Our customers cut gaskets, foam and rubber parts, many alike from one sheet, and now do it with one or two jets at a time. They ask for a gantry-type plain-water jet cutting machine with ten cutting heads; the pump is theirs.

1. Ten jets cut at once. Each can be shut off alone. The operator spaces them by hand, without tools, as close as 150 mm.
2. Sheet up to 4.0 m by 1.0 m, reached all over; foam up to 250 mm thick; single parts up to 800 mm along the sheet.
3. The bed carries 1,000 kg of stock. Its rim is no higher than 1.0 m. Full sheets must go in from at least one side without being lifted over the machine.
4. With the ten heads off, the machine should later take one tool over 2.1 m by 1.0 m. Allow 25 kg of extra tooling on the vertical axis.
5. Cutting speed 10 m/min, reached in 0.1 s. Cut parts true to 0.5 mm.
6. The pump holds 4,100 bar through jet openings of up to 0.32 mm² in all and ends in 3/8 in pressure tube. Shop air is 6 bar. Supply is 460 V three-phase, 6 kW at most. Overflow goes to 4 in pipe.
7. Spray and mist all day; guides must be sheltered from them.
8. Emergency stops at both front corners. If power or air fails, the jets shut and nothing drops.
9. At most 3.8 m high and 4,500 kg dry, put up on site on a concrete floor.
10. Twelve a year, at a middle price.

We are a machine builder with our own cutting, forming, welding, machining, painting and assembly. Castings, mouldings, extrusions, drives, controls and treatments can be bought locally.

**Design reasoning**

**Which way the row of jets lies**

Ten heads at 150 mm need 9 x 150 = 1,350 mm from first to last, and the sheet is only 1.0 m wide. A short bridge that runs the length of the sheet is therefore out. The row has to lie along the sheet, on a bridge that spans the long way and travels the short way.

The rails could sit on the tank's rim, which is cheap and stiff. They would then stand in the spray, block loading and move whenever a stack lands on the bed. I put them overhead instead, on four 150 x 200 x 10 columns, and let the tank stand free underneath. The front columns leave 3,810 mm between them. A 4 m sheet goes in from the right end, between columns 2,680 mm apart, with the bridge parked at the back.

**Long bar, short stroke**

The heads clamp to a 3,658 mm aluminium bar, 100 x 120 x 12, with a stainless track on its front. Bar, track and spacer weigh about 22 kg/m and the heads add 18, so some 150 kg hangs on the slide. The bar runs about 1,500 mm past the slide plate on each side and droops 0.4 mm at its ends, which doesn't change while cutting. Yaw matters more. The carriage's guide blocks are 280 mm apart, so their give grows 1,829 / 140 = 13 times at the bar's end. Two uprights on the bar therefore run in steadies, which ride on a rail of their own on top of the bridge.

Later single-tool work asks for 2.1 m of X, and I give the carriage 2,438 mm. With the long bar on, that stroke would carry the outer jets up to 0.78 m past the tank, and the steadies off the ends of their rail. Two stop dogs in a C rail under the bridge cut it to 935 mm. The jets then sweep 4,473 mm in all and stay 43 mm inside the tank. The dogs are slid out only when the bar, steadies and manifold are off.

**Screws and motors**

Racks would be simpler over this length, but 0.5 mm parts want little backlash. I use ball screws with preloaded nuts, each driven directly by a servo. A single Y screw in the middle would let the long bridge skew, so Y has one under each side beam, with a motor each.

I size for 12 m/min, which is 480 rpm on a 25 mm lead. The X screw is 2,698 mm between bearings. If the bearings let its ends tilt freely, a plain 25 mm bar of that length whirls at about 415 rpm and a 40 mm one at 660, so X gets 40 mm. The ball groove takes some of that margin, so it needs a test. The Y screws span 1,839 mm, where a plain 25 mm bar whirls at about 890 rpm, so 25 mm is enough.

Reaching 10 m/min in 0.1 s is 1.7 m/s². I estimate the X load at 340 kg: 570 N, or 2.5 Nm at the screw. Spinning the 40 mm screw takes 2.3 Nm more. The motor gives 7.2 Nm. Y moves about 1,150 kg and needs 1,900 N; its two motors give 3,260 N. Shared by four columns that stand as cantilevers, the 1,900 N bends them about 0.17 mm. Z has a 4 mm lead, so 3.2 Nm gives 4,520 N against 2,210 N of weight with the extra 25 kg aboard. Its spring brake holds 4.5 x 2π / 0.004 = 7,070 N.

The bridge is a 300 x 200 x 10 tube. With 340 kg at midspan it sags 0.3 mm, which lowers the jets. The load also hangs in front and twists the tube; what that takes of the 0.5 mm has to be worked out.

**Getting 4,100 bar to a moving head**

Pressure tube can't run in the drag chains: 3/8 in tube bent to the 102 mm radius at the chain's middle is strained 4.8 / 102 = 4.7%, over ten times its elastic limit. Two folding booms with swivels carry it instead. Their links of 2,000 and 1,850 mm reach 3,850, and the far corner of travel needs 3,696. They feed manifolds of four and six outlets on the carriage. From there ten loops of 1/4 in tube flex with Z. Cables go through two drag chains.

Ten 0.20 mm orifices open 0.314 mm², inside the pump's limit. Each valve has a 1.6 mm needle. Water pushes it up with 2.0 mm² x 410 MPa = 820 N, and I allow 330 N for seal drag, so a 1,450 N spring shuts it without air or current. The seat's mouth is only 1.3 mm, so water helps to lift the shut needle. A 63 mm piston at 6 bar adds 1,870 N.

**Bed and tank**

The honeycomb bed lies on 14 loose slats, which are changed when the jets have worn them. A weir holds water 10 mm under the honeycomb, which puts the slats' bearers 140 mm deep. Each bearer is a 100 x 50 x 4 tube. If the whole 1,000 kg lands on the middle of one, it sees about 140 MPa.

**Keeping mist off the guides**

Seals alone wear, so three filtered blowers send clean air through the covers. The side beams and the bridge tube serve as ducts. Skirts with rubber lips shelter the Y rails from the sides; below and at the ends they are open, and only the outflowing air keeps mist away. The Y screws hang below the skirts and run bare; a fixed cover would need a slot along the whole saddle path, so bellows round each screw must shelter them. Until then they will want wiping and grease.

**Making twelve a year**

Patterns and moulds don't pay at this number. Frame, bridge and tank are sawn sections and cut plate in S235, welded. Covers and cabinets are mostly laser-cut DC01, bent where needed. Carriage and slide are 6061 plate, which keeps the moving mass down. Bearing blocks are milled steel. Valve bodies and tubes are 316, cold-worked for strength.

The rail-carrying weldments are longer than our mill. The seats of the X and Y rails are cast in 3 mm of epoxy against a ground master bar, with a shoulder for both X rails and for one rail of each Y pair. The track's thirteen countersunk M6 are another long row. Track and bar are drilled to a position of 0.5 mm, and the track's holes are 7 mm, so (7 - 6) / 2 = 0.5 mm of room lets every shank in. But countersunk heads centre themselves and could stand 0.5 mm proud, in the carriers' way, so a flush track is missed. Cap screws must replace them, in counterbores wide enough for a head 0.5 mm off centre. Whether the 3.5 mm of track left under a head sunk 6.5 mm is enough has to be worked out. Fascia and aprons have one round hole and slots elsewhere.

**Putting it up and looking after it**

The columns stand on jack screws. The beams come complete with rails, screws and motors, then the ties, then the bridge, which is squared about one dowel. Only when the rails are level is the grout poured. The tank rolls in from the right. Heads are built on the bench and slide onto the track from its ends. Amplifier losses of 250 W leave through 2.4 m² of steel at 19 K over the room.

**Check against the brief**

- Ten jets, each with its own shutoff: met. Spacing: met at 150 mm; the carriers touch at 120, where the bent tubes foul.
- Spacing by hand: missed until the track is refitted, as a screw 0.5 mm proud stops a carrier that has 0.3 mm of room. With a flush track, a head can shift up to 100 mm on its own loop and leads, if the strain added to the loop, still to be worked out, allows it. Missed beyond that, as the head then needs another pressure loop and leads. A feed that follows each head along the whole bar would take ten more swivelled arms, so I ask the buyer whether spare loops and leads, fitted with spanners, will do.
- Sheet: met, 4,473 x 1,219 mm. Parts: 935 mm. Foam: 310 mm under the raised nozzles. All three are to be rechecked with the bellows folded.
- Bed load: met by the bearers, 140 MPa against 235 for S235. The honeycomb's strength over the 730 mm between slats isn't shown and must be worked out. Rim: met, 900 mm. Loading: met from the right end only at full length.
- Later tool: travel met, 2,438 x 1,219 mm, with Y to be rechecked likewise; its mount is still to be designed. Extra 25 kg: met.
- Speed: met at 10 m/min by calculation, as that is 400 rpm and even a 25 mm bar in the X screw's place whirls only at 415. 12 m/min on the X screw, the 0.1 s and the 0.5 mm: to be tested.
- Water, air and drain: connections met; the joints at 4,100 bar and the life of the flexing loops are to be tested. Power: met; at top speed and rated torque the motors give 1.3 kW, and blowers, 24 V supply and amplifier losses add 0.8 kW.
- Shelter: met for the X rails, except at the gaps where the carriage parts their lips. To be tested there and for the Y rails, which are open below. Missed for the rails of Z and of the steadies, which are covered in part or not at all; the Y screws stay bare too. Bellows must cover all of these; what their folded length takes from the strokes has to be worked out.
- Stops: on console, pendant and right front column, in two channels. Jets shut by spring and Z by brake; to be tested.
- Height: met, 3,384 mm. Mass: about 4,000 kg estimated, to be weighed.
- Site: the frame bolts together there; the anchors' hold in the concrete is still to be calculated.
- Price: not costed, so a middle price is open until bought parts and shop hours are added up.

One more weak spot: the stop dogs hold by clamping alone. A sensor stops X 15 mm earlier, but a crash at peak thrust could slide a dog outward, so that needs a test too. A jet could then leave the tank, so a sure hold is missed until a removable pin behind each dog blocks its way out. Its size for peak thrust and impact has to be worked out: it must pass the C rail's 12 mm slot and bear the bending over 18 mm from dog to bed.

None of this is in the model that follows yet, and its release waits for all five:

1. Secure the dogs.
2. Shelter the bare rails and screws and recheck the travel.
3. Refit the track.
4. Get the buyer's answer on spacing.
5. Do the sums left open above, the price among them.

design.py (build123d, millimetres) builds the pieces and their assembly, and ends with product, the parts list, where each made piece names the folder of its shop programs. Its other words: bodies: what moves as one, the first standing still; joins: how the copies of a body hold; joints: a tree, each at 0 in the pose drawn; after: joints that move first; holds_by: the pair that keeps a setting, or hand, or load; stops: copies that meet at the end of a range; loops: pins that close a linkage; couples: gears, screws, belts and cables; cables: drawn only; order: each copy with the way it comes from, and how far; show: about six seconds of the product at work; stands: false if it is held, hung or bolted down; mounted: what a wall, door or bench holds; along: threaded on before the wire is fixed; bends: pressed aside as the other moves; carries: the load of its use; yearly: how many are made in a year; spec: the ratings, loads, sizes and flows of such a product; drives: what moves each axis; tools: tool points with their payload; unit: two parts of one bought reducer or screw; tolerances: datums, sizes and fits that matter, by piece. Part 1 of 6:

FILE: design.py
"""High-rail waterjet gantry: three ball-screw axes, ten cutting heads on a spreader bar, over a free-standing tank."""

import math
from collections import defaultdict
from contextlib import contextmanager
from itertools import product as combinations

from build123d import *


RIGHT, LEFT, BACK, FRONT, UP, DOWN = (1, 0, 0), (-1, 0, 0), (0, 1, 0), (0, -1, 0), (0, 0, 1), (0, 0, -1)


def pair(half, middle=0):
    return (middle - half, middle + half)


def span(size, middle=0):
    return pair(size / 2, middle)


def spread(pitch, count, middle=0):
    return [middle + pitch * (i - (count - 1) / 2) for i in range(count)]


def grid(x, y, z):
    """All points with one of these x, y and z."""
    return list(combinations(*(v if isinstance(v, (list, tuple)) else [v] for v in (x, y, z))))


# ---------------------------------------------------------------- sizes
# Heights are above the floor. Hollow sections are (width, height, wall, corner radius).
# Screws and pivot pins without a lock nut are set with medium threadlocker

PITCH = {3: 0.5, 4: 0.7, 5: 0.8, 6: 1, 8: 1.25, 10: 1.5, 12: 1.75, 16: 2, 20: 2.5}  # ISO 261 coarse
CLEAR = {3: 3.4, 4: 4.5, 5: 5.5, 6: 6.6, 8: 9, 10: 11, 12: 13.5, 16: 17.5, 20: 22}  # ISO 273 medium
SPOT = {6: 11, 8: 14}  # counterbores for ISO 4762
SHEET, LIP_T, LEAD_IN = 2, 2, 0.5
DOWEL_D, DOWEL_L = 8, 20
DOWEL_SLIP = DOWEL_D + 0.03  # bearing blocks and motor plates slip over dowels that are tight in their beds
SMALL_TUBE = (50, 50, 3, 6)

# Tank
TANK_X = 72  # it stands free, a little right of the frame's middle
TANK_L, TANK_W, TANK_TOP, TANK_T = 4572, 1524, 900, 6
TANK_IN_L, TANK_IN_W = TANK_L - 2 * TANK_T, TANK_W - 2 * TANK_T
CHANNEL, CHANNEL_L, CHANNEL_PITCH, CHANNEL_COUNT = (100, 50, 6), 1500, 378, 13
TANK_Z = CHANNEL[0]
FLOOR_PANELS = 4  # butt-welded from panels that fit the laser's table
COUPLING_D, COUPLING_BORE, COUPLING_L, COUPLING_Y, COUPLING_Z = 127, 102, 55, (20, 480), 415  # 4 in pipe
BED_TOP, COMB_T, COMB_COUNT = 825, 50, (6, 2)
COMB_L, COMB_W = TANK_IN_L / COMB_COUNT[0], TANK_IN_W / COMB_COUNT[1]
COMB_CELL = 50
BEARER, STIFFENER = (100, 50, 4, 8), (80, 45, 6)
# The honeycomb lies on loose slats, which are changed when the jets have worn them; their bearers lie under 140 of water
SLAT, SLAT_X, SLAT_PLAY, RACK, RACK_Y, RACK_FLOOR = (3, 140), pair(15), 0.6, (60, 3, 70), spread(600, 3), 10
SLAT_Z = BED_TOP - COMB_T - SLAT[1]
BEARER_Z = SLAT_Z - RACK_FLOOR - BEARER[0]
WEIR_OUT, WEIR_Y, WEIR_T, WEIR_Z = 30, (-70, 570), 4, (350, 765)  # holds the water 10 under the bed; the rest spills to the couplings
DRAIN_HOLE, DRAIN_Y, DRAIN_SOCKET, DRAIN_THREAD = 58, 480, (68, 26), (59.6, 2.309)  # G 2, level with the floor in the right end
DRAIN_Z = TANK_Z + TANK_T + DRAIN_HOLE / 2
BEARER_X = [*pair(TANK_IN_L / 2 - 60), *spread(COMB_L, COMB_COUNT[0] - 1)]

# Columns
BEAM_X, COLUMN_Y = 1980, (-1190, 1690)
COLUMN = (150, 200, 10, 20)
GROUT, FOOT, BATTEN = (330, 440, 25), (260, 310, 20), (20, 38)
FOOT_TOP = GROUT[2] + FOOT[2]
ANCHORS, JACKS = (pair(105), pair(130)), (pair(60), pair(135))
SEAM_Z, SEAM_T = 1825, 10
TONGUE = (20, 110, 160)  # splices the beam's stub to the column
SPLICE_BOLTS = (pair(30), (SEAM_Z - 120, SEAM_Z - 50))
ARM_Z = 1765  # middle of the console's arm
ARM_BOLTS = (pair(55), pair(35, ARM_Z))
REGULATOR_Z, REGULATOR_BOLTS, INLET_Z = (1350, 1620), pair(32), 340
STATION_Z, STATION_BOLTS = 1625, pair(44)

BEAM, BEAM_Z, BEAM_END_T = (200, 300, 10, 20), 2025, 10
BEAM_TOP = BEAM_Z + BEAM[1]
FRAME_Y = (COLUMN_Y[0] - COLUMN[1] / 2, COLUMN_Y[1] + COLUMN[1] / 2)
BEAM_AT = Vector(0, 0, BEAM_Z)
TIE, TIE_CAP_T, LUG = (50, 100, 4, 8), 4, (160, 70, 20)
TIE_L = 2 * (BEAM_X + BEAM[0] / 2 - TIE_CAP_T)
LUG_BOLTS = (pair(45), 42)
BLOWER_X, BLOWER_Z, BLOWER_BOLTS, AIR_PORT = 15, 2115, (pair(72), pair(35)), 70
AIR_HOLE = 20

# Guides: rail width and height, block width, height and length, hole pitch, screw, block's hole pattern
GUIDE_35 = dict(w=34, h=29, block_w=70, high=55, block_l=112, pitch=80, screw=8, bolt=30, under=17, holes=25, tapped=12)
GUIDE_25 = dict(w=23, h=22, block_w=48, high=40, block_l=84, pitch=60, screw=6, bolt=25, under=13, holes=17.5, tapped=8)
# The weldments are longer than the mill, so each rail's seat and shoulder are cast in epoxy against a ground master bar
BED_T, BEDDING_T, SHOULDER = 15, 3, (16, 5)
SEAT_T = BED_T + BEDDING_T

# Screw drives. Along the screw, 0 is the fixed block's face and + is toward the motor.
BEARING_ID, BEARING_OD, BEARING_W, BEARING_SHOULDER, NECK_D = 20, 47, 14, 41, 25  # 7204 and 6204
BEARING_RACE, CAP_NIP = 28.6, 0.3  # the thrust pair stands proud of its block, so that the cap clamps it
CIRCLIP = (19, 1.2, 1.3)  # DIN 471 for 20: groove diameter, ring thickness, groove width
FIXED_T, FLOAT_T, FLOAT_SEAT, CAP_T, CAP_W = 40, 30, 8, 10, 64
BLOCK_W, BLOCK_FOOT, BLOCK_BOLTS, BLOCK_DOWELS, CAP_SCREWS = 120, (184, 20), pair(79), pair(55), pair(24)
# The travel ends at the bumper; a sensor trips 2 beyond it, and at 7 a hardened pad stops the axis short of the sensor
BUMPER_X, BUMPER_D, BUMPER_L, SENSOR_D, SENSOR_GAP, STOP_PAD_Y, STOP_PAD_H = 42, 28, 20, 12, 8, 21, 13
THRUST_Z = FIXED_T + CAP_NIP - 2 * BEARING_W
LOCKNUT_T, STUB_D, STUB_END, COUPLER, COUPLER_SCREWS = 12, 16, 86, (58, 122), (19, 8, (-15, 22))
MOTOR_Z, MOTOR_PLATE_T = 140, 20
BIG_MOTOR = dict(frame=130, pilot=110, circle=145, screw=8, shaft=22, out=50, long=170)
SMALL_MOTOR = dict(frame=80, pilot=70, circle=90, screw=6, shaft=19, out=40, long=210)
MOTOR_FLANGE_T, SOCKET_OUT, SOCKET_Y, SOCKET_BACK = 12, 18, pair(16), 20
SMALL_NUT = dict(d=25, body=48, long=55, pilot=40, holes=34, base=33)
BIG_NUT = dict(d=40, body=66, long=70, pilot=56, holes=44, base=38)
NUT_FLANGE_T, NUT_HOLES_Y = 12, pair(12)
BRACKET_W, BRACKET_T, BRACKET_OUT, BRACKET_BOLTS = 112, 20, 110, pair(47)
HIGH_AXIS, LOW_AXIS = 72, 42  # from the mounting face to the screw
X_TRAVEL, Y_TRAVEL, Z_TRAVEL = 2438, 1219, 305
X_LEAD, Y_LEAD, Z_LEAD = 25, 25, 4

# Y axis
Y_BED_W, Y_BED_Y, Y_BED_Z = 190, (-635, 1555), BEAM_Z - SEAT_T
Y_RAIL_X, Y_RAIL_L, Y_RAIL_MID = pair(55), 1820, 325
Y_SCREW_Z = Y_BED_Z - HIGH_AXIS
SADDLE, SADDLE_Y, SADDLE_BLOCKS, SADDLE_SUNK = (184, 580, 65), -85, pair(235), 15
SADDLE_Z = Y_BED_Z - GUIDE_35["high"] - SADDLE[2]
Y_BACK = 200  # travel left toward the front; the motor has 36 of room behind it to leave its coupling
Y_SPAN = SADDLE[1] + Y_TRAVEL + 2 * BUMPER_L
Y_FIXED = SADDLE_Y - Y_BACK + Y_TRAVEL + SADDLE[1] / 2 + BUMPER_L
Y_AIR = spread(300, 6, Y_RAIL_MID)
SKIRT_Z, SKIRT_SCREWS = (1958, BEAM_Z - 1), (spread(420, 6, sum(Y_BED_Y) / 2), BEAM_Z - BED_T / 2)
SKIRT_LIP_Z = (1950, 1966)
CHAIN_W, CHAIN_H, CHAIN_R, CHAIN_LINK, CHAIN_BOLTS = 100, 45, 125, 62, pair(26)
TRAY_T, TRAY_W, TRAY_H, TRAY_Z, TRAY_COUNT = 3, 125, 100, 2050, 2
TRAY_L = (Y_BED_Y[1] - Y_BED_Y[0]) / TRAY_COUNT
TRAY_Y, TRAY_SCREWS, TRAY_SCREW_Z = spread(TRAY_L, TRAY_COUNT, sum(Y_BED_Y) / 2), spread(480, 3), 2125
Y_CHAIN_X, Y_CHAIN_LOOP, Y_CHAIN_ANCHOR = -BEAM_X - 165, -30, 580

# Bridge and X axis
BRIDGE, BRIDGE_L, BRIDGE_END_T, BRIDGE_FRONT, BRIDGE_Z = (300, 200, 10, 20), 4060, 6, -175, 1600
BRIDGE_BACK, BRIDGE_TOP = BRIDGE_FRONT + BRIDGE[0], BRIDGE_Z + BRIDGE[1]
BRIDGE_AT = Vector(0, (BRIDGE_FRONT + BRIDGE_BACK) / 2, BRIDGE_Z)
FLANGE = (160, 560, 25)
SPACER, SPACER_DOWEL_X = (FLANGE[0], 60, SADDLE_Z - BRIDGE_TOP - FLANGE[2]), 20  # the spacers are faced to suit as the bridge is levelled
X_BED_L, X_BED_Y, X_BED_Z = 3020, (-155, 115), BRIDGE_Z - SEAT_T
X_RAIL_L, LOW_RAIL_Y, TOP_RAIL_Z, X_BLOCKS = 2840, -120, 1855, pair(140)
WEB_L, WEB_Y, WEB_TOP = 2850, (-92, -67), 1910
WEB_SEAT = WEB_Y[0] - BEDDING_T
X_SCREW_Y, X_SCREW_Z = 20, X_BED_Z - HIGH_AXIS
X_SPAN = X_TRAVEL + 2 * (BRACKET_OUT + BUMPER_L)
X_AIR, X_AIR_Y, HOOD_AIR_Y = spread(500, 6), 60, -130
HOOD_COUNT, HOOD_SCREWS, HOOD_EDGE_Z = 3, spread(400, 3), 1872
HOOD_L = WEB_L / HOOD_COUNT
HOOD_END_SCREWS = (1825, 1890)
SLOT_LIP_H = 25  # the two lips meet, and part round the hanger
FASCIA_Z, FASCIA_SCREWS = (1750, 1838), (spread(460, 7), 1765)
APRON_Z, APRON_SCREWS, COVER_SCREW_Z, APRON_LIP_Z = (1490, 1645), spread(490, 5), 1632, (1449, 1499)
COVER_SLOT_L = 8  # in fascia and aprons, under the screws' heads
PAN_L, PAN_COUNT, PAN_Z, PAN_LIP, PAN_SCREWS = 1200, 3, 1436, 13, spread(540, 3)
BAFFLE_T, BAFFLE_WAY = 15, (85, 1485, 1550)  # foam closes the ends of the pan
PLENUM_T, PLENUM_Y, PLENUM_Z, PLENUM_POCKET = 25, (-170, 125), (1385, 1705), (-70, 80)
PLENUM_SCREWS = ((-158, 108), (1530, 1690))
PLENUM_IN, PLENUM_OUT = (40, 1455), (-25, 1650)
TOW_X, TOW_Y, TOW_Z, TOW_PLATE_T = -2260, 85, 1750, 6
TOW_TOP = TRAY_Z + 2 * CHAIN_R
X_CHAIN_Y, X_CHAIN_LOOP, X_CHAIN_ANCHOR, CHAIN_END_T = 5, 850, 100, 8
X_CHAIN_TOP = BRIDGE_TOP + 2 * CHAIN_R + CHAIN_END_T
GROMMET_D, GROMMET_BORE, WAY_IN, WAY_OUT = 44, 36, (-1660, BRIDGE_BACK, 1688), (-60, X_CHAIN_Y, BRIDGE_TOP)  # cables run inside the tube
BRIDGE_EARTH, SENSOR_BOX_AT = (-1705, BRIDGE_BACK, 1715), (-1720, -90, BRIDGE_Z)
TERMINAL_BOX, TERMINAL_SCREWS, BRIDGE_BOX_AT, BAR_BOX_X = (120, 40, 80), pair(68), (-1832, BRIDGE_BACK, 1688), -450

# Carriage and Z axis; x is from the carriage's middle
CARRIAGE_X = 100
PLATE_W, PLATE_T, BASE_BACK, BASE_Z = 660, 20, -185, (1450, 2110)
BASE_FRONT = BASE_BACK - PLATE_T
CARRIAGE_AT = Vector(0, BASE_BACK, BASE_Z[0])
HANGER_L, HANGER_T, HANGER_WEB, HANGER_SCREWS = 380, 10, 16, spread(68, 6)
HANGER_BACK = WEB_SEAT - GUIDE_35["high"]
ARM_PLATE_L, ARM_PLATE_BACK, ARM_PLATE_SCREWS = 400, 80, (-180, -120, 120, 180)
ARM_PLATE_TOP = X_SCREW_Z - BIG_NUT["base"]
ARM_PLATE_MID = ARM_PLATE_TOP - PLATE_T / 2
RISER = (70, 70, X_BED_Z - GUIDE_35["high"] - ARM_PLATE_TOP)
SUNK_8, SUNK_6, ARM_SUNK = 8.5, 7, 14  # depth of counterbores
# Two stop dogs are clamped in a C rail under the bridge, each with a bumper and a sensor that trips 15 earlier
# As set, they end X with every jet over the tank, wherever the heads stand; slid right out, they free the bare carriage's whole travel
BAR_STROKE, LIMIT_EARLY, LIMIT_GAP, LIMIT_W = (-495, 440), 15, 3, 30
DOG_RAIL, DOG_RAIL_L, DOG_RAIL_SCREWS, DOG_Y = (28, 15, 2.3, 12), 2690, spread(260, 11), -60  # width, height, wall, slot
DOG, DOG_SCREWS, DOG_NUT, DOG_BUMPER_DOWN, STRIKER, STRIKER_SCREWS = (70, 40, 54), (30, 60), (20, 70), 25, (80, 40, 90), pair(25)
DOG_Z, DOG_REACH = X_BED_Z - DOG_RAIL[1], STRIKER[0] / 2 + BUMPER_L
DOG_X = [CARRIAGE_X + end + math.copysign(DOG_REACH, end) for end in BAR_STROKE]
DOG_STOP_X = [x + math.copysign(DOG_NUT[0] - 5, x) for x in DOG_X]  # screw heads in the rail, which mark this setting
LIMIT_OUT = ARM_PLATE_L / 2 + LIMIT_EARLY - DOG_REACH
Z_RAIL_X, Z_RAIL_L, Z_RAIL_MID, Z_BLOCKS = pair(250), 640, 1780, (1830, 2040)
Z_SCREW_Y, Z_NUT = BASE_FRONT - LOW_AXIS, 1940
Z_FIXED = Z_NUT + BRACKET_OUT + BUMPER_L
Z_SPAN = Z_TRAVEL + 2 * (BRACKET_OUT + BUMPER_L)
POST, POST_X, POST_Z, POST_CAP_T = (75, 75, 5, 8), 428, (1925, 3015), 4
POST_FOOT_T, POST_FOOT_X, POST_FOOT_TOP, POST_BOLTS = 12, (150, 470), 2105, ((180, 300), (1955, 2075))
POST_FRONT = BASE_BACK + POST_FOOT_T
POST_ARM, POST_ARM_L, POST_ARM_ANGLE = (50, 75, 4, 8), 380, 142
GAUGE_X, GAUGE_Z, GAUGE_D, GAUGE_PLATE_T, GAUGE_SCREWS, GAUGE_PLATE_SCREWS = 585, 2920, 200, 3, pair(50), pair(70)
JUNCTION, JUNCTION_AT, JUNCTION_SCREWS = (200, 80, 150), (-190, 2020), (pair(22), pair(50))
TOW_BRACKET_SCREWS, CARRIAGE_EARTH = (pair(30), 2095), (-310, 2090)

# Z slide
SLIDE_BACK = Z_SCREW_Y - SMALL_NUT["base"]
SLIDE_FRONT, SLIDE_Z = SLIDE_BACK - PLATE_T, (1322, 2105)
SLIDE_AT = Vector(0, SLIDE_BACK, SLIDE_Z[0])
RUNNER = (50, BASE_FRONT - GUIDE_25["high"] - SLIDE_BACK, 300)
CHEEK_Z, CHEEK_SCREWS = (1790, SLIDE_Z[1]), (1820, 2075)
STRUT, STRUT_X, STRUT_Z, STRUT_SCREWS, CLAMP_Z = (50, 25), pair(60), (1890, 2780), (1925, 2080), (2270, 2745)
# Struts and manifold stand on the carriage, on a guard that the slide passes behind; the whips' loops give Z its stroke
GUARD, GUARD_Z, GUARD_BACK, GUARD_POSTS, STANDOFF = (190, 15), (SLIDE_Z[1] - Z_TRAVEL - 10, 2185), SLIDE_FRONT - 3, (pair(82), (2130, 2170)), (25, 8)
GUARD_FRONT = GUARD_BACK - GUARD[1]
STRUT_FRONT = GUARD_FRONT - STRUT[1]
MANIFOLD_X, MANIFOLD_Z, MANIFOLD_BAR, MANIFOLD_SCREWS = (-575, 1095), 2135, (16, 50), pair(15)
TEE, TEE_PITCH, TEE_SCREWS, TEE_PORT, CLAMP_W = (51, 25, 44), 120, (pair(13), -14), 9.2, 40  # 3/8 in high-pressure fittings on 4 in nipples, whose cones are left off
TEE_Y = STRUT_FRONT - MANIFOLD_BAR[0] - TEE[1] / 2
LEFT_TEES = [STRUT_X[0] - TEE_PITCH * i for i in range(4, -1, -1)]
RIGHT_TEES = [STRUT_X[1], *(460 + TEE_PITCH * i for i in range(6))]
BAR, BAR_L, BAR_CAP_T = (100, 120, 12, 15), 3658, 6
BAR_FRONT, BAR_TOP = SLIDE_FRONT - BAR[0], SLIDE_Z[0] + BAR[1]
BAR_SCREWS_Z, BAR_BOX_AT = (1347, 1417), (BAR_BOX_X, SLIDE_FRONT, BAR_TOP - TERMINAL_BOX[2] / 2 - 10)
DISTRIBUTOR, DISTRIBUTOR_AT, DISTRIBUTOR_SCREWS = (170, 30, 30), (-630, SLIDE_FRONT, BAR_TOP - 30), pair(76)
BAR_SCREWS, UPRIGHT_SCREWS = spread(190, 4), pair(50)
TRACK, TRACK_SPACER, TRACK_Z, TRACK_SCREWS, BAR_CAP_SCREWS = (10, 75), (12, 40), 1356, spread(295, 13), pair(24)
# The track's holes are ISO 273 coarse; they and the bar's threads lie within the position zone, and the spacer's holes are wider
TRACK_HOLE, TRACK_POSITION, TRACK_SPACER_HOLE = 7, 0.5, 7.5
TRACK_BACK = BAR_FRONT - TRACK_SPACER[0]
TRACK_FRONT = TRACK_BACK - TRACK[0]
UPRIGHT_X, UPRIGHT_W, UPRIGHT_TOP, UPRIGHT_RAIL_L, UPRIGHT_RAIL_MID = (-1040, 895), 150, 2170, 460, 1930
STEADY_W, STEADY_BLOCK_Z, STEADY_ARM_Z, STEADY_SCREWS = 50, 1790, (2060, 2100), pair(13)
FRONT_LEG_Y, REAR_LEG_Y = (SLIDE_BACK + GUIDE_25["high"], -190), (140, 180)
# Each steady runs on a guide block along the bridge's top
CROSS_RAIL_Y, CROSS_RAIL_L, CROSS_BED, CROSS_RAIL_Z = 85, 3040, (3060, 40), BRIDGE_TOP + SEAT_T
FRONT_LEG_Z, SHOE_Z = 1740, (CROSS_RAIL_Z + GUIDE_25["high"], CROSS_RAIL_Z + GUIDE_25["high"] + 30)
SET_HOLE = 11  # wide holes let the rear leg be set to its block
STEADY_AT = Vector(0, 0, STEADY_ARM_Z[0])

HEAD_X = (-1720, -1450, -1175, -1028, -275, -15, 610, 975, 1413, 1765)
JET_Y, LEVER_X, TRACK_Y, TRACK_TOP = -520, -25, TRACK_BACK - TRACK[0] / 2, TRACK_Z + TRACK[1] / 2
HEAD_AT = Vector(0, JET_Y, TRACK_Z)
CARRIER_W, CARRIER_Y, CARRIER_Z, CARRIER_GAP, LEVER_THREAD_L = 120, (-450, -402), (1290, 1475), 0.3, 20
GRIP_AT, GRIP_D = (-48, 1340), 40
T_SLOT_Y = (TRACK_FRONT - CARRIER_GAP, TRACK_BACK)
T_SLOT_Z = (TRACK_TOP - TRACK[1], TRACK_TOP + CARRIER_GAP)
BODY_W, BODY_Z, BODY_SCREWS = 50, (1290, 1340), (pair(15), 1302)
# Pressure ports are 9/16-18 UNF; 59 degree cones seal in 60 degree seats, and a weep hole vents the room behind each seal
PORT_D, PORT_CORE, PORT_PITCH, PORT_THREAD_L, ACTUATOR_THREAD, ACTUATOR_PITCH, WEEP_D = 14.29, 12.9, 1.411, 13.5, 20, 1.5, 2.5
SEAT_SLOPE, CONE_SLOPE, CONE_IN, TUBE_MOUTH, DISC_MOUTH, DISC_GAP = math.tan(math.radians(30)), math.tan(math.radians(29.5)), 1.2, 4.6, 6.8, 0.5
NOZZLE_BORE, NOZZLE_THREAD_L, NOZZLE_NUT_AF, NOZZLE_AF, NOZZLE_FLATS_Z = 4.76, 16, 19, 12, (110, 130)  # 9/16 x 3/16 in pressure tube
SEAT_Z, SEAL_Z, WATER_Z, SEAT_BORE, NEEDLE_D, NEEDLE_LIFT, ACTUATOR_D = (1302, 1306), (1317, 1325), 1313, 1, 1.6, 2, 72
SEAT_MOUTH, NEEDLE_TIP = 1.3, 0.8  # the seat is narrower than the needle, so that the water helps to lift it
ACTUATOR_TOP, TIP_Z, NOZZLE_NUT_L, ORIFICE_Z, ORIFICE_D = 1415, 1135, 22, (1140, 1145), 0.2  # lowered, the tips stand 5 over the bed
SHUTOFF_X, SHUTOFF_Z, SHUTOFF, SHUTOFF_SCREWS = 20, 1500, (50, 20, 50), (pair(16), 1522)
STAND_Z, STAND_SCREWS = (1452, 1550), (pair(13), 1464)
# 1/4 in pressure tube, threaded 1/4-28 left-hand for its collars; its least bend radius is 32
TUBE_D, TUBE_WALL, TUBE_PITCH, TUBE_THREAD_L, TUBE_BEND, TUBE_WAY, PORT_FLOOR = 6.35, 2.1, 0.907, 14, 32, 2.4, 14
TUBE_END, TUBE_TIP = PORT_FLOOR - CONE_IN, TUBE_MOUTH / 2 - CONE_IN * SEAT_SLOPE
FEED_D, FEED_BORE, FEED_PITCH = 9.53, 3.2, 1.058  # 3/8 in pressure tube, 3/8-24 left-hand, from the inlet through the manifolds
JUMPER = [(SHUTOFF_X + TUBE_END, SHUTOFF_Z), (100, SHUTOFF_Z), (66, WATER_Z), (TUBE_END, WATER_Z)]

# Mast and booms
MAST_AT, MAST_D, MAST_WALL, MAST_TOP = (-1990, 1740), 88.9, 5.5, 3380
MAST_FOOT, MAST_CAP_T, SHELF_T, PIVOT_OUT, EYE_Z = (120, 100, 15), 4, 15, 95, 3360
MAST_Z = BEAM_TOP + TIE[0] + MAST_FOOT[2]
BOOM_Z, BOOM_STEP = 2465, 305
INNER_L, INNER_RISE, OUTER_L, BOOM_STRUT_AT, BOOM_STRUT, STAY_AT = 2000, 45, 1850, 1500, (40, 40, 3, 5), 1560
STAY_BOSS = (30, 15)
CLIP, CLIP_OFF, INNER_CLIPS, OUTER_CLIPS = (22, 34, 20), 8, (300, 830), (600, 1130)  # on top of the inner links for the water, under the outer ones for the air
KNUCKLE_X, KNUCKLE_W, KNUCKLE_H, PIN_PAD_H = (-30, 50), 60, 60, 50
PIN_D, PIN_THREAD, PIN_STUD, PIN_HEAD, BUSH_D, BUSH_FLANGE = 25, 16, 24, (36, 12), 32, (44, 4)
PIN_PLAY, BUSH_PRESS = 0.35, 0.09  # pressing closes the bush by 0.07; the rest of the play takes up the lean of welded pads
KNUCKLE_UP = BUSH_FLANGE[1] + KNUCKLE_H / 2  # from a pin's seat to the middle of its knuckle
PIN_TOP = BUSH_FLANGE[1] + KNUCKLE_H + 0.3 + PIN_HEAD[1]
ELBOW_Z = BOOM_Z + INNER_RISE + PIN_PAD_H / 2 + KNUCKLE_UP
TIP_KNUCKLE_Z = POST_Z[1] - BOOM_STEP + PIN_PAD_H + KNUCKLE_UP
ROOT = Vector(MAST_AT[0] + PIVOT_OUT, MAST_AT[1])
POST_ARM_ROOT = Vector(POST_X - POST[0] / 2, POST_FRONT + POST[1] / 2)
BOOM_TIP = POST_ARM_ROOT + Vector(CARRIAGE_X, 0) + Vector(POST_ARM_L, 0).rotate(Axis.Z, POST_ARM_ANGLE)
BOOM_REACH = (BOOM_TIP - ROOT).length
INNER_ANGLE = math.degrees(math.atan2(BOOM_TIP.Y - ROOT.Y, BOOM_TIP.X - ROOT.X) + math.acos((INNER_L**2 + BOOM_REACH**2 - OUTER_L**2) / (2 * INNER_L * BOOM_REACH)))
ELBOW = ROOT + Vector(INNER_L, 0).rotate(Axis.Z, INNER_ANGLE)
OUTER_ANGLE = math.degrees(math.atan2(BOOM_TIP.Y - ELBOW.Y, BOOM_TIP.X - ELBOW.X))
INNER_SLOPE = math.degrees(math.atan2(INNER_RISE, INNER_L - 2 * KNUCKLE_X[1]))
OUTER_SLOPE = math.degrees(math.atan2(TIP_KNUCKLE_Z - ELBOW_Z, OUTER_L - 2 * KNUCKLE_X[1]))

# Console and cabinet: (width, depth, height), from the door's lower left corner
DOOR_RIM, LID_T, BOX_GAP, BOX_FRONT, BOX_BOTTOM = 24, 5, 6, 6, 4
HINGE_AT, HINGE_T, HINGE_D, HINGE_PIN, HINGE_KNUCKLE, HINGE_SHORT, DOOR_SWING = (3, 28), 1.2, 5.5, 3, 40, 40, 180  # a continuous hinge lies in the seam on the left
LATCH_IN, LATCH_UP, LATCH_GRIP, LATCH_TURN, DOOR_LUG = 42, 100, 26, 90, (16, 16, 30)  # quarter-turn latches; their cams go behind the lugs
GASKET_W, GASKET_T = 10, 6  # the box's edge squeezes it to 4
CONSOLE, CONSOLE_AT, CONSOLE_TURN = (620, 265, 600), (-2500, -1930, 1120), 19
PANEL, PANEL_AT, PANEL_RIM, SCREEN, SCREEN_UP = (432, 400), (268, 349), 16, (300, 225), 13
BUTTON_HOLE = 22.5  # IEC 60947-5-1
STOP_AT, USB_AT, KNOB_AT, SIDE_SWITCH_AT = (545, 404), (75, 48), (483, 85), (120, 76)
GREEN_AT, BLUE_AT, RED_AT, SELECTOR_AT = [(545, 331), (330, 116), (330, 58)], (545, 269), (545, 207), [(265, 116), (415, 92)]
YOKE_Y, YOKE_W, YOKE_T, YOKE_Z, YOKE_SCREWS = 150, 160, 6, 555, (pair(62), 575)
# The yoke turns on a shoulder screw in two flanged bushes; a disc spring under the screw's head makes it stay
YOKE_SLEEVE, SWIVEL_PIN, SWIVEL_BUSH, SWIVEL_FLANGE, SWIVEL_WASHER = (30, 4, 52), (20, 60), (23, 21.5), (30, 1.5), (40, 3)
YOKE_TUBE_Z = ARM_Z + PIN_PAD_H / 2 + SWIVEL_FLANGE[1] + YOKE_SLEEVE[2] / 2 - CONSOLE_AT[2]
CHEEK_CORNER = Vector(CONSOLE[0] / 2 - BOX_GAP, YOKE_W / 2)
CONSOLE_SWING = 90 - math.degrees(math.atan2(CHEEK_CORNER.Y, CHEEK_CORNER.X) + math.asin(SMALL_TUBE[0] / 2 / CHEEK_CORNER.length))  # until a cheek meets the arm
CONSOLE_FRAME = Pos(*CONSOLE_AT) * Rot(0, 0, CONSOLE_TURN)
SWIVEL = (CONSOLE_FRAME * Pos(CONSOLE[0] / 2, YOKE_Y, 0)).position
ARM_PLATE = (12, 150, 110)
DESK, DESK_Y, DESK_Z, DESK_ARM_X, DESK_ARM_W, DESK_ARM_T = (560, 275, 6), -165, -70, (280, 520), 60, 10
DESK_SCREWS, DESK_POST_Y = (-240, -90), (105, 200)
PENDANT_AT, HOOK_Y = (690, 110), 40
CONSOLE_GLANDS, CORD_GLAND, FOOT_SCREWS = [(60, 190), (110, 130)], (90, 60), (pair(45), 25)
GLAND_D, CORD_GLAND_D = 25, 16  # M25 x 1.5 and M16 x 1.5
CABINET, CABINET_Z, STRAP = (760, 300, 920), 670, (60, 12)
CABINET_BOLTS = (pair(35), (45, CABINET[2] - 45))
CABINET_FRAME = Pos(-BEAM_X + CABINET[0] / 2, FRAME_Y[1] + STRAP[1] + CABINET[1], CABINET_Z) * Rot(0, 0, 180)
CABINET_GLANDS = [*((x, y) for y in (200, 140) for x in (70, 120, 170, 220, 590, 640, 690)), (220, 80), (170, 80), (640, 80)]
SHARED_GLANDS = (3, 11)  # these take two or three thin leads
MAINS_GLAND, PUMP_GLAND, EARTH_GLAND, MAIN_SWITCH_AT = (120, 150), (400, 150), (620, 200), (120, 240)
# The cabinet's inside
CHASSIS_T, CHASSIS_Y, CHASSIS_Z, CHASSIS_IN, CHASSIS_LUG = 5, CABINET[1] - 40, (150, 770), 42, (50, 20, 15)
SWITCH_BODY, SWITCH_SCREWS, SWITCH_SHAFT = (48, 56), pair(32), (6, 30)
AMPLIFIER, AMPLIFIER_X, AMPLIFIER_Z = (80, 180, 200), spread(110, 4, 460), 620
DIN_L, DIN_X, DIN_Z, DIN_SCREWS = 560, 380, 400, pair(265)
BOARD, BOARD_AT, BOARD_SCREWS, BOARD_SPACER = (110, 80, 1.6), (500, 240), (pair(50), pair(35)), 10
BOARD_HOLE = 3.2


# ---------------------------------------------------------------- features

CUT = Mode.SUBTRACT
ACROSS = {"X": Plane.YZ, "Y": Plane.ZX, "Z": Plane.XY}


def about(datum):
    """Features are given in their link's coordinates; the piece's origin lies at datum."""
    return Locations(-Vector(datum))


def block(x, y, z, mode=Mode.ADD):
    with Locations((sum(x) / 2, sum(y) / 2, sum(z) / 2)):
        Box(abs(x[1] - x[0]), abs(y[1] - y[0]), abs(z[1] - z[0]), mode=mode)


def rod(d, points, way, length, mode=Mode.ADD):
    with Locations(*(Plane(p, z_dir=way).location for p in points)):
        Cylinder(d / 2, length, align=(Align.CENTER, Align.CENTER, Align.MIN), mode=mode)


def prism(sketch, axis, ends, at=(0, 0), mode=Mode.ADD):
    """A sketch extruded along an axis. Its coordinates are (y, z) across X, (z, x) across Y and (x, y) across Z."""
    plane = ACROSS[axis].offset(min(ends))
    add(extrude(plane * Pos(*at) * sketch, amount=max(ends) - min(ends), dir=plane.z_dir, mode=Mode.PRIVATE), mode=mode)


def turned(points, mode=Mode.ADD):
    """A profile of (radius, z) revolved about Z."""
    add(revolve(Plane.XZ * outline(points), Axis.Z, mode=Mode.PRIVATE), mode=mode)


def drill(d, points, way, depth):
    rod(d, points, way, depth, CUT)


def tap(d, points, way, depth, pitch=None):
    """Blind threads, with the core hole three pitches deeper."""
    pitch = pitch or PITCH[d]
    drill(d, points, way, depth)
    drill(round(d - pitch + 0.01, 1), points, way, depth + 3 * pitch)


def ream(points, way, pilot=DOWEL_L / 2 + 3, d=DOWEL_D):
    """Dowel holes, H7, with the pilot hole running on."""
    drill(d, points, way, DOWEL_L / 2 + 0.5)
    drill(DOWEL_D - 0.2, points, way, pilot)


def bore(d, at, way, depth):
    """A seat, H7, with its lead-in."""
    drill(d, [at], way, depth)
    with Locations(Plane(at, z_dir=way).location):
        Cone(d / 2 + LEAD_IN, d / 2, LEAD_IN, align=(Align.CENTER, Align.CENTER, Align.MIN), mode=CUT)


def counterbore(screw, points, way, sunk, depth):
    drill(SPOT[screw], points, way, sunk)
    drill(CLEAR[screw], points, way, depth)


def countersink(screw, hole, points, way, depth):
    drill(hole, points, way, depth)
    with Locations(*(Plane(p, z_dir=way).location for p in points)):
        Cone(1.12 * screw, screw / 2, 0.62 * screw, align=(Align.CENTER, Align.CENTER, Align.MIN), mode=CUT)


def cone_seat(mouth, bore, at, way, depth):
    """The 60 degree seat that a pressure joint seals in, and the water's way beyond it."""
    drill(bore, [at], way, depth)
    with Locations(Plane(at, z_dir=way).location):
        Cone(mouth / 2, bore / 2, (mouth - bore) / 2 / SEAT_SLOPE, align=(Align.CENTER, Align.CENTER, Align.MIN), mode=CUT)


def mitre(at, normal):
    """Saws off all that lies on the normal's side."""
    split(bisect_by=Plane(at, z_dir=normal), keep=Keep.BOTTOM)


def outline(points):
    """A polygon; a third number rounds that corner."""
    with BuildSketch() as sketch:
        with BuildLine():
            Polyline(*(p[:2] for p in points), close=True)
        make_face()
        for x, y, radius in (p for p in points if len(p) == 3):
            fillet(sketch.vertices().sort_by_distance((x, y, 0))[0], radius)
    return sketch.sketch


def rounded(w, h, r):
    with BuildSketch() as sketch:
        RectangleRounded(w, h, r)
    return sketch.sketch


def oblong(length, width, turn=0):
    with BuildSketch() as sketch:
        SlotOverall(length, width, rotation=turn)
    return sketch.sketch


def hexagon(across_flats, turn=0):
    with BuildSketch() as sketch:
        RegularPolygon(across_flats / 2, 6, major_radius=False, rotation=turn)
    return sketch.sketch


def hollow(w, h, wall, r):
    with BuildSketch() as sketch:
        RectangleRounded(w, h, r)
        RectangleRounded(w - 2 * wall, h - 2 * wall, r - wall, mode=CUT)
    return sketch.sketch


def channel(w, h, wall):
    return outline([(-w / 2, 0), (w / 2, 0), (w / 2, h), (w / 2 - wall, h), (w / 2 - wall, wall), (wall - w / 2, wall), (wall - w / 2, h), (-w / 2, h)])


def folded(path, t):
    """The section of sheet bent at right angles, inside radius t. It lies to the left of the path."""
    ways = [(Vector(b) - Vector(a)).normalized() for a, b in zip(path, path[1:])]
    lefts = [Vector(-w.Y, w.X) * t for w in ways]
    near, far = [path[0]], [tuple(Vector(path[0]) + lefts[0])[:2]]
    for i, corner in enumerate(path[1:-1]):
        turns_left = ways[i].cross(ways[i + 1]).Z > 0
        near.append((*corner, 2 * t if turns_left else t))
        far.append((*tuple(Vector(corner) + lefts[i] + lefts[i + 1])[:2], t if turns_left else 2 * t))
    return outline([*near, path[-1], tuple(Vector(path[-1]) + lefts[-1])[:2], *far[::-1]])


def plain_block(x, y, z):
    with BuildPart() as piece:
        block(x, y, z)
    return piece.part


def plain_length(sketch, axis, ends):
    with BuildPart() as piece:
        prism(sketch, axis, ends)
    return piece.part


def ring(outside, bore, low, high):
    with BuildPart() as piece:
        rod(outside, [(0, 0, low)], UP, high - low)
        drill(bore, [(0, 0, low)], UP, high - low)
    return piece.part


def rail_holes(guide, length, middle=0):
    return spread(guide["pitch"], int((length - 30) // guide["pitch"]) + 1, middle)


def block_holes(guide, middles):
    return [v for middle in middles for v in pair(guide["holes"], middle)]


def support_places(length):
    """Where the feet of floating block, fixed block and motor plate lie along a screw."""
    return (-length - FLOAT_T / 2, FIXED_T / 2, MOTOR_Z - MOTOR_PLATE_T / 2)


def motor_holes(motor, z):
    return grid(pair(motor["circle"] / 8**0.5), pair(motor["circle"] / 8**0.5), z)


# ---------------------------------------------------------------- tank


def make_floor_channel():
    return plain_length(channel(*CHANNEL), "Y", span(CHANNEL_L))


def make_tank_floor():
    return plain_block(span(TANK_IN_L / FLOOR_PANELS), span(TANK_IN_W), (0, TANK_T))


def make_tank_side():
    return plain_block(span(TANK_L), span(TANK_T), (0, TANK_TOP - TANK_Z))


def tank_end(d, ys, z):
    with BuildPart() as wall:
        block(span(TANK_T), span(TANK_IN_W), (0, TANK_TOP - TANK_Z))
        drill(d, grid(-TANK_T / 2, ys, z - TANK_Z), RIGHT, TANK_T)
    return wall.part


def make_tank_end():
    return tank_end(DRAIN_HOLE, DRAIN_Y, DRAIN_Z)


def make_tank_drain_end():
    return tank_end(COUPLING_BORE, COUPLING_Y, COUPLING_Z)


def make_tank_coupling():
    """Its pipe thread is left off"""
    with BuildPart() as coupling:
        rod(COUPLING_D, [(0, 0, 0)], RIGHT, COUPLING_L)
        drill(COUPLING_BORE, [(0, 0, 0)], RIGHT, COUPLING_L)
    return coupling.part


def make_tank_weir():
    return plain_length(folded([(0, WEIR_Y[0]), (WEIR_OUT, WEIR_Y[0]), (WEIR_OUT, WEIR_Y[1]), (0, WEIR_Y[1])], WEIR_T), "Z", (0, WEIR_Z[1] - WEIR_Z[0]))


def make_weir_floor():
    return plain_block((0, WEIR_OUT), WEIR_Y, (-WEIR_T, 0))


def make_tank_stiffener():
    return plain_length(channel(*STIFFENER), "Z", (0, BEARER_Z - TANK_Z - TANK_T))


def make_bed_bearer():
    return plain_length(hollow(*BEARER), "Y", span(TANK_IN_W))


def make_slat_rack():
    with BuildPart() as rack:
        block(span(RACK[0]), span(RACK[1]), (0, RACK[2]))
        for x in SLAT_X:
            block(span(SLAT[0] + SLAT_PLAY, x), span(RACK[1]), (RACK_FLOOR, RACK[2]), CUT)
    return rack.part


def make_bed_slat():
    return plain_block(span(SLAT[0]), span(TANK_IN_W - 4), (0, SLAT[1]))


# ---------------------------------------------------------------- columns, beams and ties


def make_long_batten():
    return plain_block(span(BATTEN[0]), span(GROUT[1] + 2 * BATTEN[0]), (0, BATTEN[1]))


def make_short_batten():
    return plain_block(span(GROUT[0]), span(BATTEN[0]), (0, BATTEN[1]))


def make_column_foot():
    with BuildPart() as foot:
        block(span(FOOT[0]), span(FOOT[1]), (0, FOOT[2]))
        drill(CLEAR[20], grid(*ANCHORS, FOOT[2]), DOWN, FOOT[2])
        drill(12, grid(*JACKS, FOOT[2]), DOWN, FOOT[2])
    return foot.part


def column(*threads):
    """A column with its splice holes, and the threads (size, points, way) of what hangs on it."""
    with BuildPart() as tube, about((0, 0, FOOT_TOP)):
        prism(hollow(*COLUMN), "Z", (FOOT_TOP, SEAM_Z))
        drill(CLEAR[12], grid(COLUMN[0] / 2, *SPLICE_BOLTS), LEFT, COLUMN[2])
        for size, points, way in threads:
            drill(size, points, way, COLUMN[2])
    return tube.part


def make_column():
    return column()


def make_console_column():
    return column((10, grid(-COLUMN[0] / 2, *ARM_BOLTS), RIGHT))


def make_stop_column():
    return column((5, grid(0, -COLUMN[1] / 2, [STATION_Z + z for z in STATION_BOLTS]), BACK))


def make_cabinet_column():
    return column(
        (10, grid(CABINET_BOLTS[0], COLUMN[1] / 2, [CABINET_Z + z for z in CABINET_BOLTS[1]]), FRONT),
        (6, grid(-COLUMN[0] / 2, REGULATOR_BOLTS, REGULATOR_Z), RIGHT),
        (6, grid(-COLUMN[0] / 2, TEE_SCREWS[0], INLET_Z + TEE_SCREWS[1]), RIGHT),
    )


def make_beam_stub():
    return plain_length(hollow(*COLUMN), "Z", (0, BEAM_Z - SEAM_Z - SEAM_T))


def make_seam_plate():
    return plain_length(rounded(COLUMN[0] + 10, COLUMN[1] + 10, COLUMN[3] + 5), "Z", (0, SEAM_T))


def make_splice_tongue():
    with BuildPart() as tongue, about((0, 0, SEAM_Z)):
        block((-TONGUE[0], 0), span(TONGUE[1]), (SEAM_Z - TONGUE[2], SEAM_Z))
        drill(12, grid(0, *SPLICE_BOLTS), LEFT, TONGUE[0])
    return tongue.part


def make_right_beam():
    lugs = (FRAME_Y[0] + TIE[1] + LUG_BOLTS[1], FRAME_Y[1] - TIE[1] - LUG_BOLTS[1])
    with BuildPart() as beam, about(BEAM_AT):
        prism(hollow(BEAM[1], BEAM[0], *BEAM[2:]), "Y", (FRAME_Y[0] + BEAM_END_T, FRAME_Y[1] - BEAM_END_T), (BEAM_Z + BEAM[1] / 2, 0))
        drill(10, grid(LUG_BOLTS[0], lugs, BEAM_TOP), DOWN, BEAM[2])
        drill(AIR_HOLE, grid(0, Y_AIR, BEAM_Z), UP, BEAM[2])
    return beam.part


def make_left_beam():
    with BuildPart() as beam:
        add(make_right_beam())
        drill(6, grid(-BEAM[0] / 2, [y + v for y in TRAY_Y for v in TRAY_SCREWS], TRAY_SCREW_Z - BEAM_Z), RIGHT, BEAM[2])
    return beam.part


def make_beam_end():
    return plain_block(span(BEAM[0]), (0, BEAM_END_T), (0, BEAM[1]))


def make_beam_blower_end():
    with BuildPart() as plate:
        add(make_beam_end())
        with Locations((BLOWER_X, 0, BLOWER_Z - BEAM_Z)):
            drill(AIR_PORT, [(0, 0, 0)], BACK, BEAM_END_T)
            drill(6, grid(BLOWER_BOLTS[0], 0, BLOWER_BOLTS[1]), BACK, BEAM_END_T)
    return plate.part


def make_tie():
    return plain_length(hollow(TIE[1], TIE[0], *TIE[2:]), "X", span(TIE_L))


def make_tie_cap():
    return plain_length(rounded(TIE[1], TIE[0], TIE[3]), "X", span(TIE_CAP_T))


def make_tie_lug():
    with BuildPart() as lug:
        block(span(LUG[0]), (0, LUG[1]), (0, LUG[2]))
        drill(CLEAR[10], grid(*LUG_BOLTS, LUG[2]), DOWN, LUG[2])
    return lug.part


# ---------------------------------------------------------------- pieces of the screw drives


def support_outline(axis_height, width, top, corner):
    """A pillow block seen along its screw: a body on two feet."""
    foot = BLOCK_FOOT[1] - axis_height
    half = [(BLOCK_FOOT[0] / 2, -axis_height), (BLOCK_FOOT[0] / 2, foot), (width / 2, foot, corner), (width / 2, top, 4)]
    return outline([*half, *((-p[0], *p[1:]) for p in half[::-1])])


def bearing_block(axis_height, thickness, fixed):
    with BuildPart() as housing:
        prism(support_outline(axis_height, BLOCK_W, CAP_W / 2, 8.5), "Z", (0, thickness))
        bore(BEARING_OD, (0, 0, thickness), DOWN, thickness - THRUST_Z) if fixed else bore(BEARING_OD, (0, 0, 0), UP, thickness)
        if fixed:
            drill(BEARING_SHOULDER, [(0, 0, 0)], UP, thickness)
            tap(6, grid(CAP_SCREWS, CAP_SCREWS, thickness), DOWN, 13)
        tap(8, [(BUMPER_X, 0, 0), (-BUMPER_X, STOP_PAD_Y, 0)], UP, 12)
        drill(SENSOR_D, [(-BUMPER_X, 0, 0)], UP, thickness)  # M12 x 1
        drill(SENSOR_D + 2, [(-BUMPER_X, 0, thickness)], DOWN, thickness - 16)
        drill(CLEAR[10], grid(BLOCK_BOLTS, -axis_height, thickness / 2), BACK, BLOCK_FOOT[1])
        ream(grid(BLOCK_DOWELS, -axis_height, thickness / 2), BACK, d=DOWEL_SLIP)
    return housing.part


def make_fixed_block():
    return bearing_block(HIGH_AXIS, FIXED_T, True)


def make_floating_block():
    return bearing_block(HIGH_AXIS, FLOAT_T, False)


def make_z_fixed_block():
    return bearing_block(LOW_AXIS, FIXED_T, True)


def make_z_floating_block():
    return bearing_block(LOW_AXIS, FLOAT_T, False)


def make_bearing_cap():
    with BuildPart() as cap:
        prism(rounded(CAP_W, CAP_W, 6), "Z", (0, CAP_T))
        drill(BEARING_SHOULDER, [(0, 0, 0)], UP, CAP_T)
        drill(CLEAR[6], grid(CAP_SCREWS, CAP_SCREWS, 0), UP, CAP_T)
    return cap.part

def motor_plate(axis_height, motor):
    with BuildPart() as plate:
        prism(support_outline(axis_height, motor["frame"] + 2, motor["frame"] / 2 + 1, 4.5), "Z", (0, MOTOR_PLATE_T))
        bore(motor["pilot"], (0, 0, MOTOR_PLATE_T), DOWN, MOTOR_PLATE_T)
        drill(motor["screw"], motor_holes(motor, 0), UP, MOTOR_PLATE_T)
        drill(CLEAR[10], grid(BLOCK_BOLTS, -axis_height, MOTOR_PLATE_T / 2), BACK, BLOCK_FOOT[1])
        ream(grid(BLOCK_DOWELS, -axis_height, MOTOR_PLATE_T / 2), BACK, d=DOWEL_SLIP)
    return plate.part


def make_motor_plate():
    return motor_plate(HIGH_AXIS, BIG_MOTOR)


def make_z_motor_plate():
    return motor_plate(LOW_AXIS, SMALL_MOTOR)


def nut_bracket(nut):
    """Carries the ball nut, or meets the bumper on the nut's other side."""
    with BuildPart() as bracket:
        block(span(BRACKET_W), (3 - nut["base"], nut["base"]), (0, BRACKET_T))
        bore(nut["pilot"], (0, 0, BRACKET_T), DOWN, BRACKET_T)
        drill(8, grid(pair(nut["holes"]), NUT_HOLES_Y, 0), UP, BRACKET_T)
        tap(8, grid(BRACKET_BOLTS, nut["base"], BRACKET_T / 2), FRONT, 15.5)
    return bracket.part


def make_nut_bracket():
    return nut_bracket(SMALL_NUT)


def make_x_nut_bracket():
    return nut_bracket(BIG_NUT)


# ---------------------------------------------------------------- Y axis


Y_SUPPORTS = [Y_FIXED + s for s in support_places(Y_SPAN)]


def y_bed_holes(z):
    """Screws by their size, and dowels."""
    return {8: grid(Y_RAIL_X, rail_holes(GUIDE_35, Y_RAIL_L, Y_RAIL_MID), z), 10: grid(BLOCK_BOLTS, Y_SUPPORTS, z)}, grid(BLOCK_DOWELS, Y_SUPPORTS, z)


def make_y_rail_bed():
    screws, dowels = y_bed_holes(BEAM_Z - BED_T)
    with BuildPart() as bed, about(BEAM_AT):
        block(span(Y_BED_W), Y_BED_Y, (BEAM_Z - BED_T, BEAM_Z))
        for d, points in screws.items():
            drill(d, points, UP, BED_T)
        ream(dowels, UP, BED_T)
        drill(AIR_HOLE, grid(0, Y_AIR, BEAM_Z), DOWN, BED_T)
        tap(5, grid(-Y_BED_W / 2, *SKIRT_SCREWS), RIGHT, 10)
        tap(5, grid(Y_BED_W / 2, *SKIRT_SCREWS), LEFT, 10)
    return bed.part


def make_y_bedding():
    (screws, dowels), edge = y_bed_holes(Y_BED_Z), Y_RAIL_X[1] - GUIDE_35["w"] / 2
    with BuildPart() as bedding, about(BEAM_AT):
        block(span(Y_BED_W), Y_BED_Y, (Y_BED_Z, Y_BED_Z + BEDDING_T))
        block((edge - SHOULDER[0], edge), span(Y_RAIL_L, Y_RAIL_MID), (Y_BED_Z - SHOULDER[1], Y_BED_Z))
        for d, points in (*((CLEAR[d], points) for d, points in screws.items()), (DOWEL_D, dowels), (AIR_HOLE, grid(0, Y_AIR, Y_BED_Z))):
            drill(d, points, UP, BEDDING_T)
    return bedding.part


def make_saddle():
    w, l, h = SADDLE
    floor = Y_SCREW_Z - SMALL_NUT["base"] - SADDLE_Z
    with BuildPart() as saddle:
        block(span(w), span(l), (0, h))
        block(span(SMALL_NUT["d"] + 11), span(l), (floor + 15, h), CUT)
        prism(rounded(BRACKET_W + 4, 2 * BRACKET_OUT + 30, 11), "Z", (floor, h), mode=CUT)
        counterbore(8, grid(block_holes(GUIDE_35, Y_RAIL_X), block_holes(GUIDE_35, SADDLE_BLOCKS), 0), UP, SADDLE_SUNK, h)
        drill(CLEAR[8], grid(BRACKET_BOLTS, BRACKET_T / 2 - BRACKET_OUT, 0), UP, floor)
        tap(16, grid(Y_RAIL_X, SADDLE_BLOCKS, 0), UP, 27)
        ream(grid(0, SADDLE_BLOCKS, 0), UP)
    return saddle.part


def make_saddle_spacer():
    with BuildPart() as spacer:
        block(span(SPACER[0]), span(SPACER[1]), (0, SPACER[2]))
        drill(CLEAR[16], grid(Y_RAIL_X, 0, 0), UP, SPACER[2])
        ream([(SPACER_DOWEL_X, 0, 0)], UP)
        ream([(0, 0, SPACER[2])], DOWN)
    return spacer.part


def make_y_skirt():
    with BuildPart() as skirt, about(BEAM_AT):
        block(span(SHEET), Y_BED_Y, SKIRT_Z)
        drill(CLEAR[5], grid(-SHEET / 2, *SKIRT_SCREWS), RIGHT, SHEET)
    return skirt.part


def make_y_skirt_lip():
    return plain_block(span(LIP_T), Y_BED_Y, (0, SKIRT_LIP_Z[1] - SKIRT_LIP_Z[0]))


def make_chain_tray():
    """In lengths that fit the press brake"""
    with BuildPart() as tray:
        prism(folded([(TRAY_H, 0), (-TRAY_T, 0), (-TRAY_T, -TRAY_W)], TRAY_T), "Y", span(TRAY_L - 1))
        drill(CLEAR[6], grid(0, TRAY_SCREWS, TRAY_SCREW_Z - TRAY_Z), LEFT, TRAY_T)
    return tray.part


def make_anchor_tray():
    middle = Y_CHAIN_X + BEAM_X + BEAM[0] / 2
    with BuildPart() as tray:
        add(make_chain_tray())
        drill(CLEAR[6], grid([middle + x for x in CHAIN_BOLTS], Y_CHAIN_ANCHOR - TRAY_Y[1], 0), DOWN, TRAY_T)
    return tray.part


# ---------------------------------------------------------------- bridge


def terminal_screws(at, out=0):
    return grid([at[0] + x for x in TERMINAL_SCREWS], at[1] + out, at[2])


def make_bridge_tube():
    wall = BRIDGE[2]
    with BuildPart() as tube, about(BRIDGE_AT):
        prism(hollow(*BRIDGE), "X", span(BRIDGE_L - 2 * BRIDGE_END_T), (BRIDGE_AT.Y, BRIDGE_Z + BRIDGE[1] / 2))
        drill(5, grid(FASCIA_SCREWS[0], BRIDGE_FRONT, FASCIA_SCREWS[1]), BACK, wall)
        drill(5, grid([x + v for x in pair(BRIDGE_L / 4) for v in APRON_SCREWS], BRIDGE_FRONT, COVER_SCREW_Z), BACK, wall)
        drill(5, grid([x + v for x in spread(PAN_L, PAN_COUNT) for v in PAN_SCREWS], BRIDGE_BACK, COVER_SCREW_Z), FRONT, wall)
        drill(6, grid(X_CHAIN_ANCHOR, [X_CHAIN_Y + y for y in CHAIN_BOLTS], BRIDGE_TOP), DOWN, wall)
        drill(AIR_HOLE, grid(X_AIR, HOOD_AIR_Y, BRIDGE_TOP), DOWN, wall)
        drill(AIR_HOLE, grid(X_AIR, X_AIR_Y, BRIDGE_Z), UP, wall)
        drill(GROMMET_D, [WAY_IN], FRONT, wall)
        drill(GROMMET_D, [WAY_OUT], DOWN, wall)
        drill(6, [*terminal_screws(BRIDGE_BOX_AT), BRIDGE_EARTH], FRONT, wall)
        drill(6, terminal_screws(SENSOR_BOX_AT), UP, wall)
    return tube.part


def make_bridge_end():
    with BuildPart() as plate, about(BRIDGE_AT):
        block(span(BRIDGE_END_T), (BRIDGE_FRONT, BRIDGE_BACK), (APRON_Z[0], BRIDGE_TOP))
    return plate.part


def make_bridge_blower_end():
    with BuildPart() as plate, about(BRIDGE_AT):
        block(span(BRIDGE_END_T), (BRIDGE_FRONT, BRIDGE_BACK), (PLENUM_Z[0], BRIDGE_TOP))
        drill(AIR_PORT, grid(-BRIDGE_END_T / 2, *PLENUM_OUT), RIGHT, BRIDGE_END_T)
        drill(6, grid(-BRIDGE_END_T / 2, *PLENUM_SCREWS), RIGHT, BRIDGE_END_T)
    return plate.part


def make_bridge_flange():
    with BuildPart() as flange:
        block(span(FLANGE[0]), span(FLANGE[1]), (0, FLANGE[2]))
        drill(CLEAR[16], grid(Y_RAIL_X, SADDLE_BLOCKS, 0), UP, FLANGE[2])
        ream(grid(SPACER_DOWEL_X, SADDLE_BLOCKS, FLANGE[2]), DOWN)
    return flange.part


X_SUPPORTS = [-X_SPAN / 2 - s for s in support_places(X_SPAN)]


def x_bed_holes(z):
    """Screws by their size, and dowels."""
    screws = {6: grid(DOG_RAIL_SCREWS + DOG_STOP_X, DOG_Y, z), 8: grid(rail_holes(GUIDE_35, X_RAIL_L), LOW_RAIL_Y, z), 10: grid(X_SUPPORTS, [X_SCREW_Y + y for y in BLOCK_BOLTS], z)}
    return screws, grid(X_SUPPORTS, [X_SCREW_Y + y for y in BLOCK_DOWELS], z)


def make_x_rail_bed():
    screws, dowels = x_bed_holes(BRIDGE_Z - BED_T)
    with BuildPart() as bed, about(BRIDGE_AT):
        block(span(X_BED_L), X_BED_Y, (BRIDGE_Z - BED_T, BRIDGE_Z))
        for d, points in screws.items():
            drill(d, points, UP, BED_T)
        ream(dowels, UP, BED_T)
        drill(AIR_HOLE, grid(X_AIR, X_AIR_Y, BRIDGE_Z), DOWN, BED_T)
    return bed.part


def make_x_bedding():
    (screws, dowels), edge = x_bed_holes(X_BED_Z), LOW_RAIL_Y - GUIDE_35["w"] / 2
    with BuildPart() as bedding, about(BRIDGE_AT):
        block(span(X_BED_L), X_BED_Y, (X_BED_Z, X_BED_Z + BEDDING_T))
        block(span(X_RAIL_L), (edge - SHOULDER[0], edge), (X_BED_Z - SHOULDER[1], X_BED_Z))
        for d, points in (*((CLEAR[d], points) for d, points in screws.items()), (DOWEL_D, dowels), (AIR_HOLE, grid(X_AIR, X_AIR_Y, X_BED_Z))):
            drill(d, points, UP, BEDDING_T)
    return bedding.part


def make_cross_rail_bed():
    with BuildPart() as bed:
        block(span(CROSS_BED[0]), span(CROSS_BED[1]), (0, BED_T))
        drill(6, grid(rail_holes(GUIDE_25, CROSS_RAIL_L), 0, BED_T), DOWN, BED_T)
    return bed.part


def make_cross_bedding():
    with BuildPart() as bedding:
        block(span(CROSS_BED[0]), span(CROSS_BED[1]), (BED_T, SEAT_T))
        drill(CLEAR[6], grid(rail_holes(GUIDE_25, CROSS_RAIL_L), 0, BED_T), UP, BEDDING_T)
    return bedding.part


def make_stop_dog():
    """From the face that carries its bumper, outward along x."""
    with BuildPart() as dog:
        block((0, DOG[0]), span(DOG[1]), (-DOG[2], 0))
        drill(CLEAR[8], grid(DOG_SCREWS, 0, 0), DOWN, DOG[2])
        tap(8, [(0, 0, -DOG_BUMPER_DOWN)], RIGHT, 12)
    return dog.part


def make_limit_bracket():
    with BuildPart() as bracket:
        block((DOG_SCREWS[0] - LIMIT_W / 2, LIMIT_OUT + LIMIT_W / 2), span(LIMIT_W), (-TRAY_T, 0))
        drill(SENSOR_D + 0.5, [(LIMIT_OUT, 0, 0)], DOWN, TRAY_T)
        drill(CLEAR[8], grid(DOG_SCREWS, 0, 0), DOWN, TRAY_T)
    return bracket.part


def make_x_rail_web():
    middle = sum(WEB_Y) / 2
    with BuildPart() as web, about(BRIDGE_AT):
        block(span(WEB_L), WEB_Y, (BRIDGE_TOP, WEB_TOP))
        drill(8, grid(rail_holes(GUIDE_35, X_RAIL_L), WEB_Y[0], TOP_RAIL_Z), BACK, WEB_Y[1] - WEB_Y[0])
        tap(5, grid([x + v for x in spread(HOOD_L, HOOD_COUNT) for v in HOOD_SCREWS], middle, WEB_TOP), DOWN, 10)
        tap(5, grid(-WEB_L / 2, middle, HOOD_END_SCREWS), RIGHT, 10)
        tap(5, grid(WEB_L / 2, middle, HOOD_END_SCREWS), LEFT, 10)
    return web.part
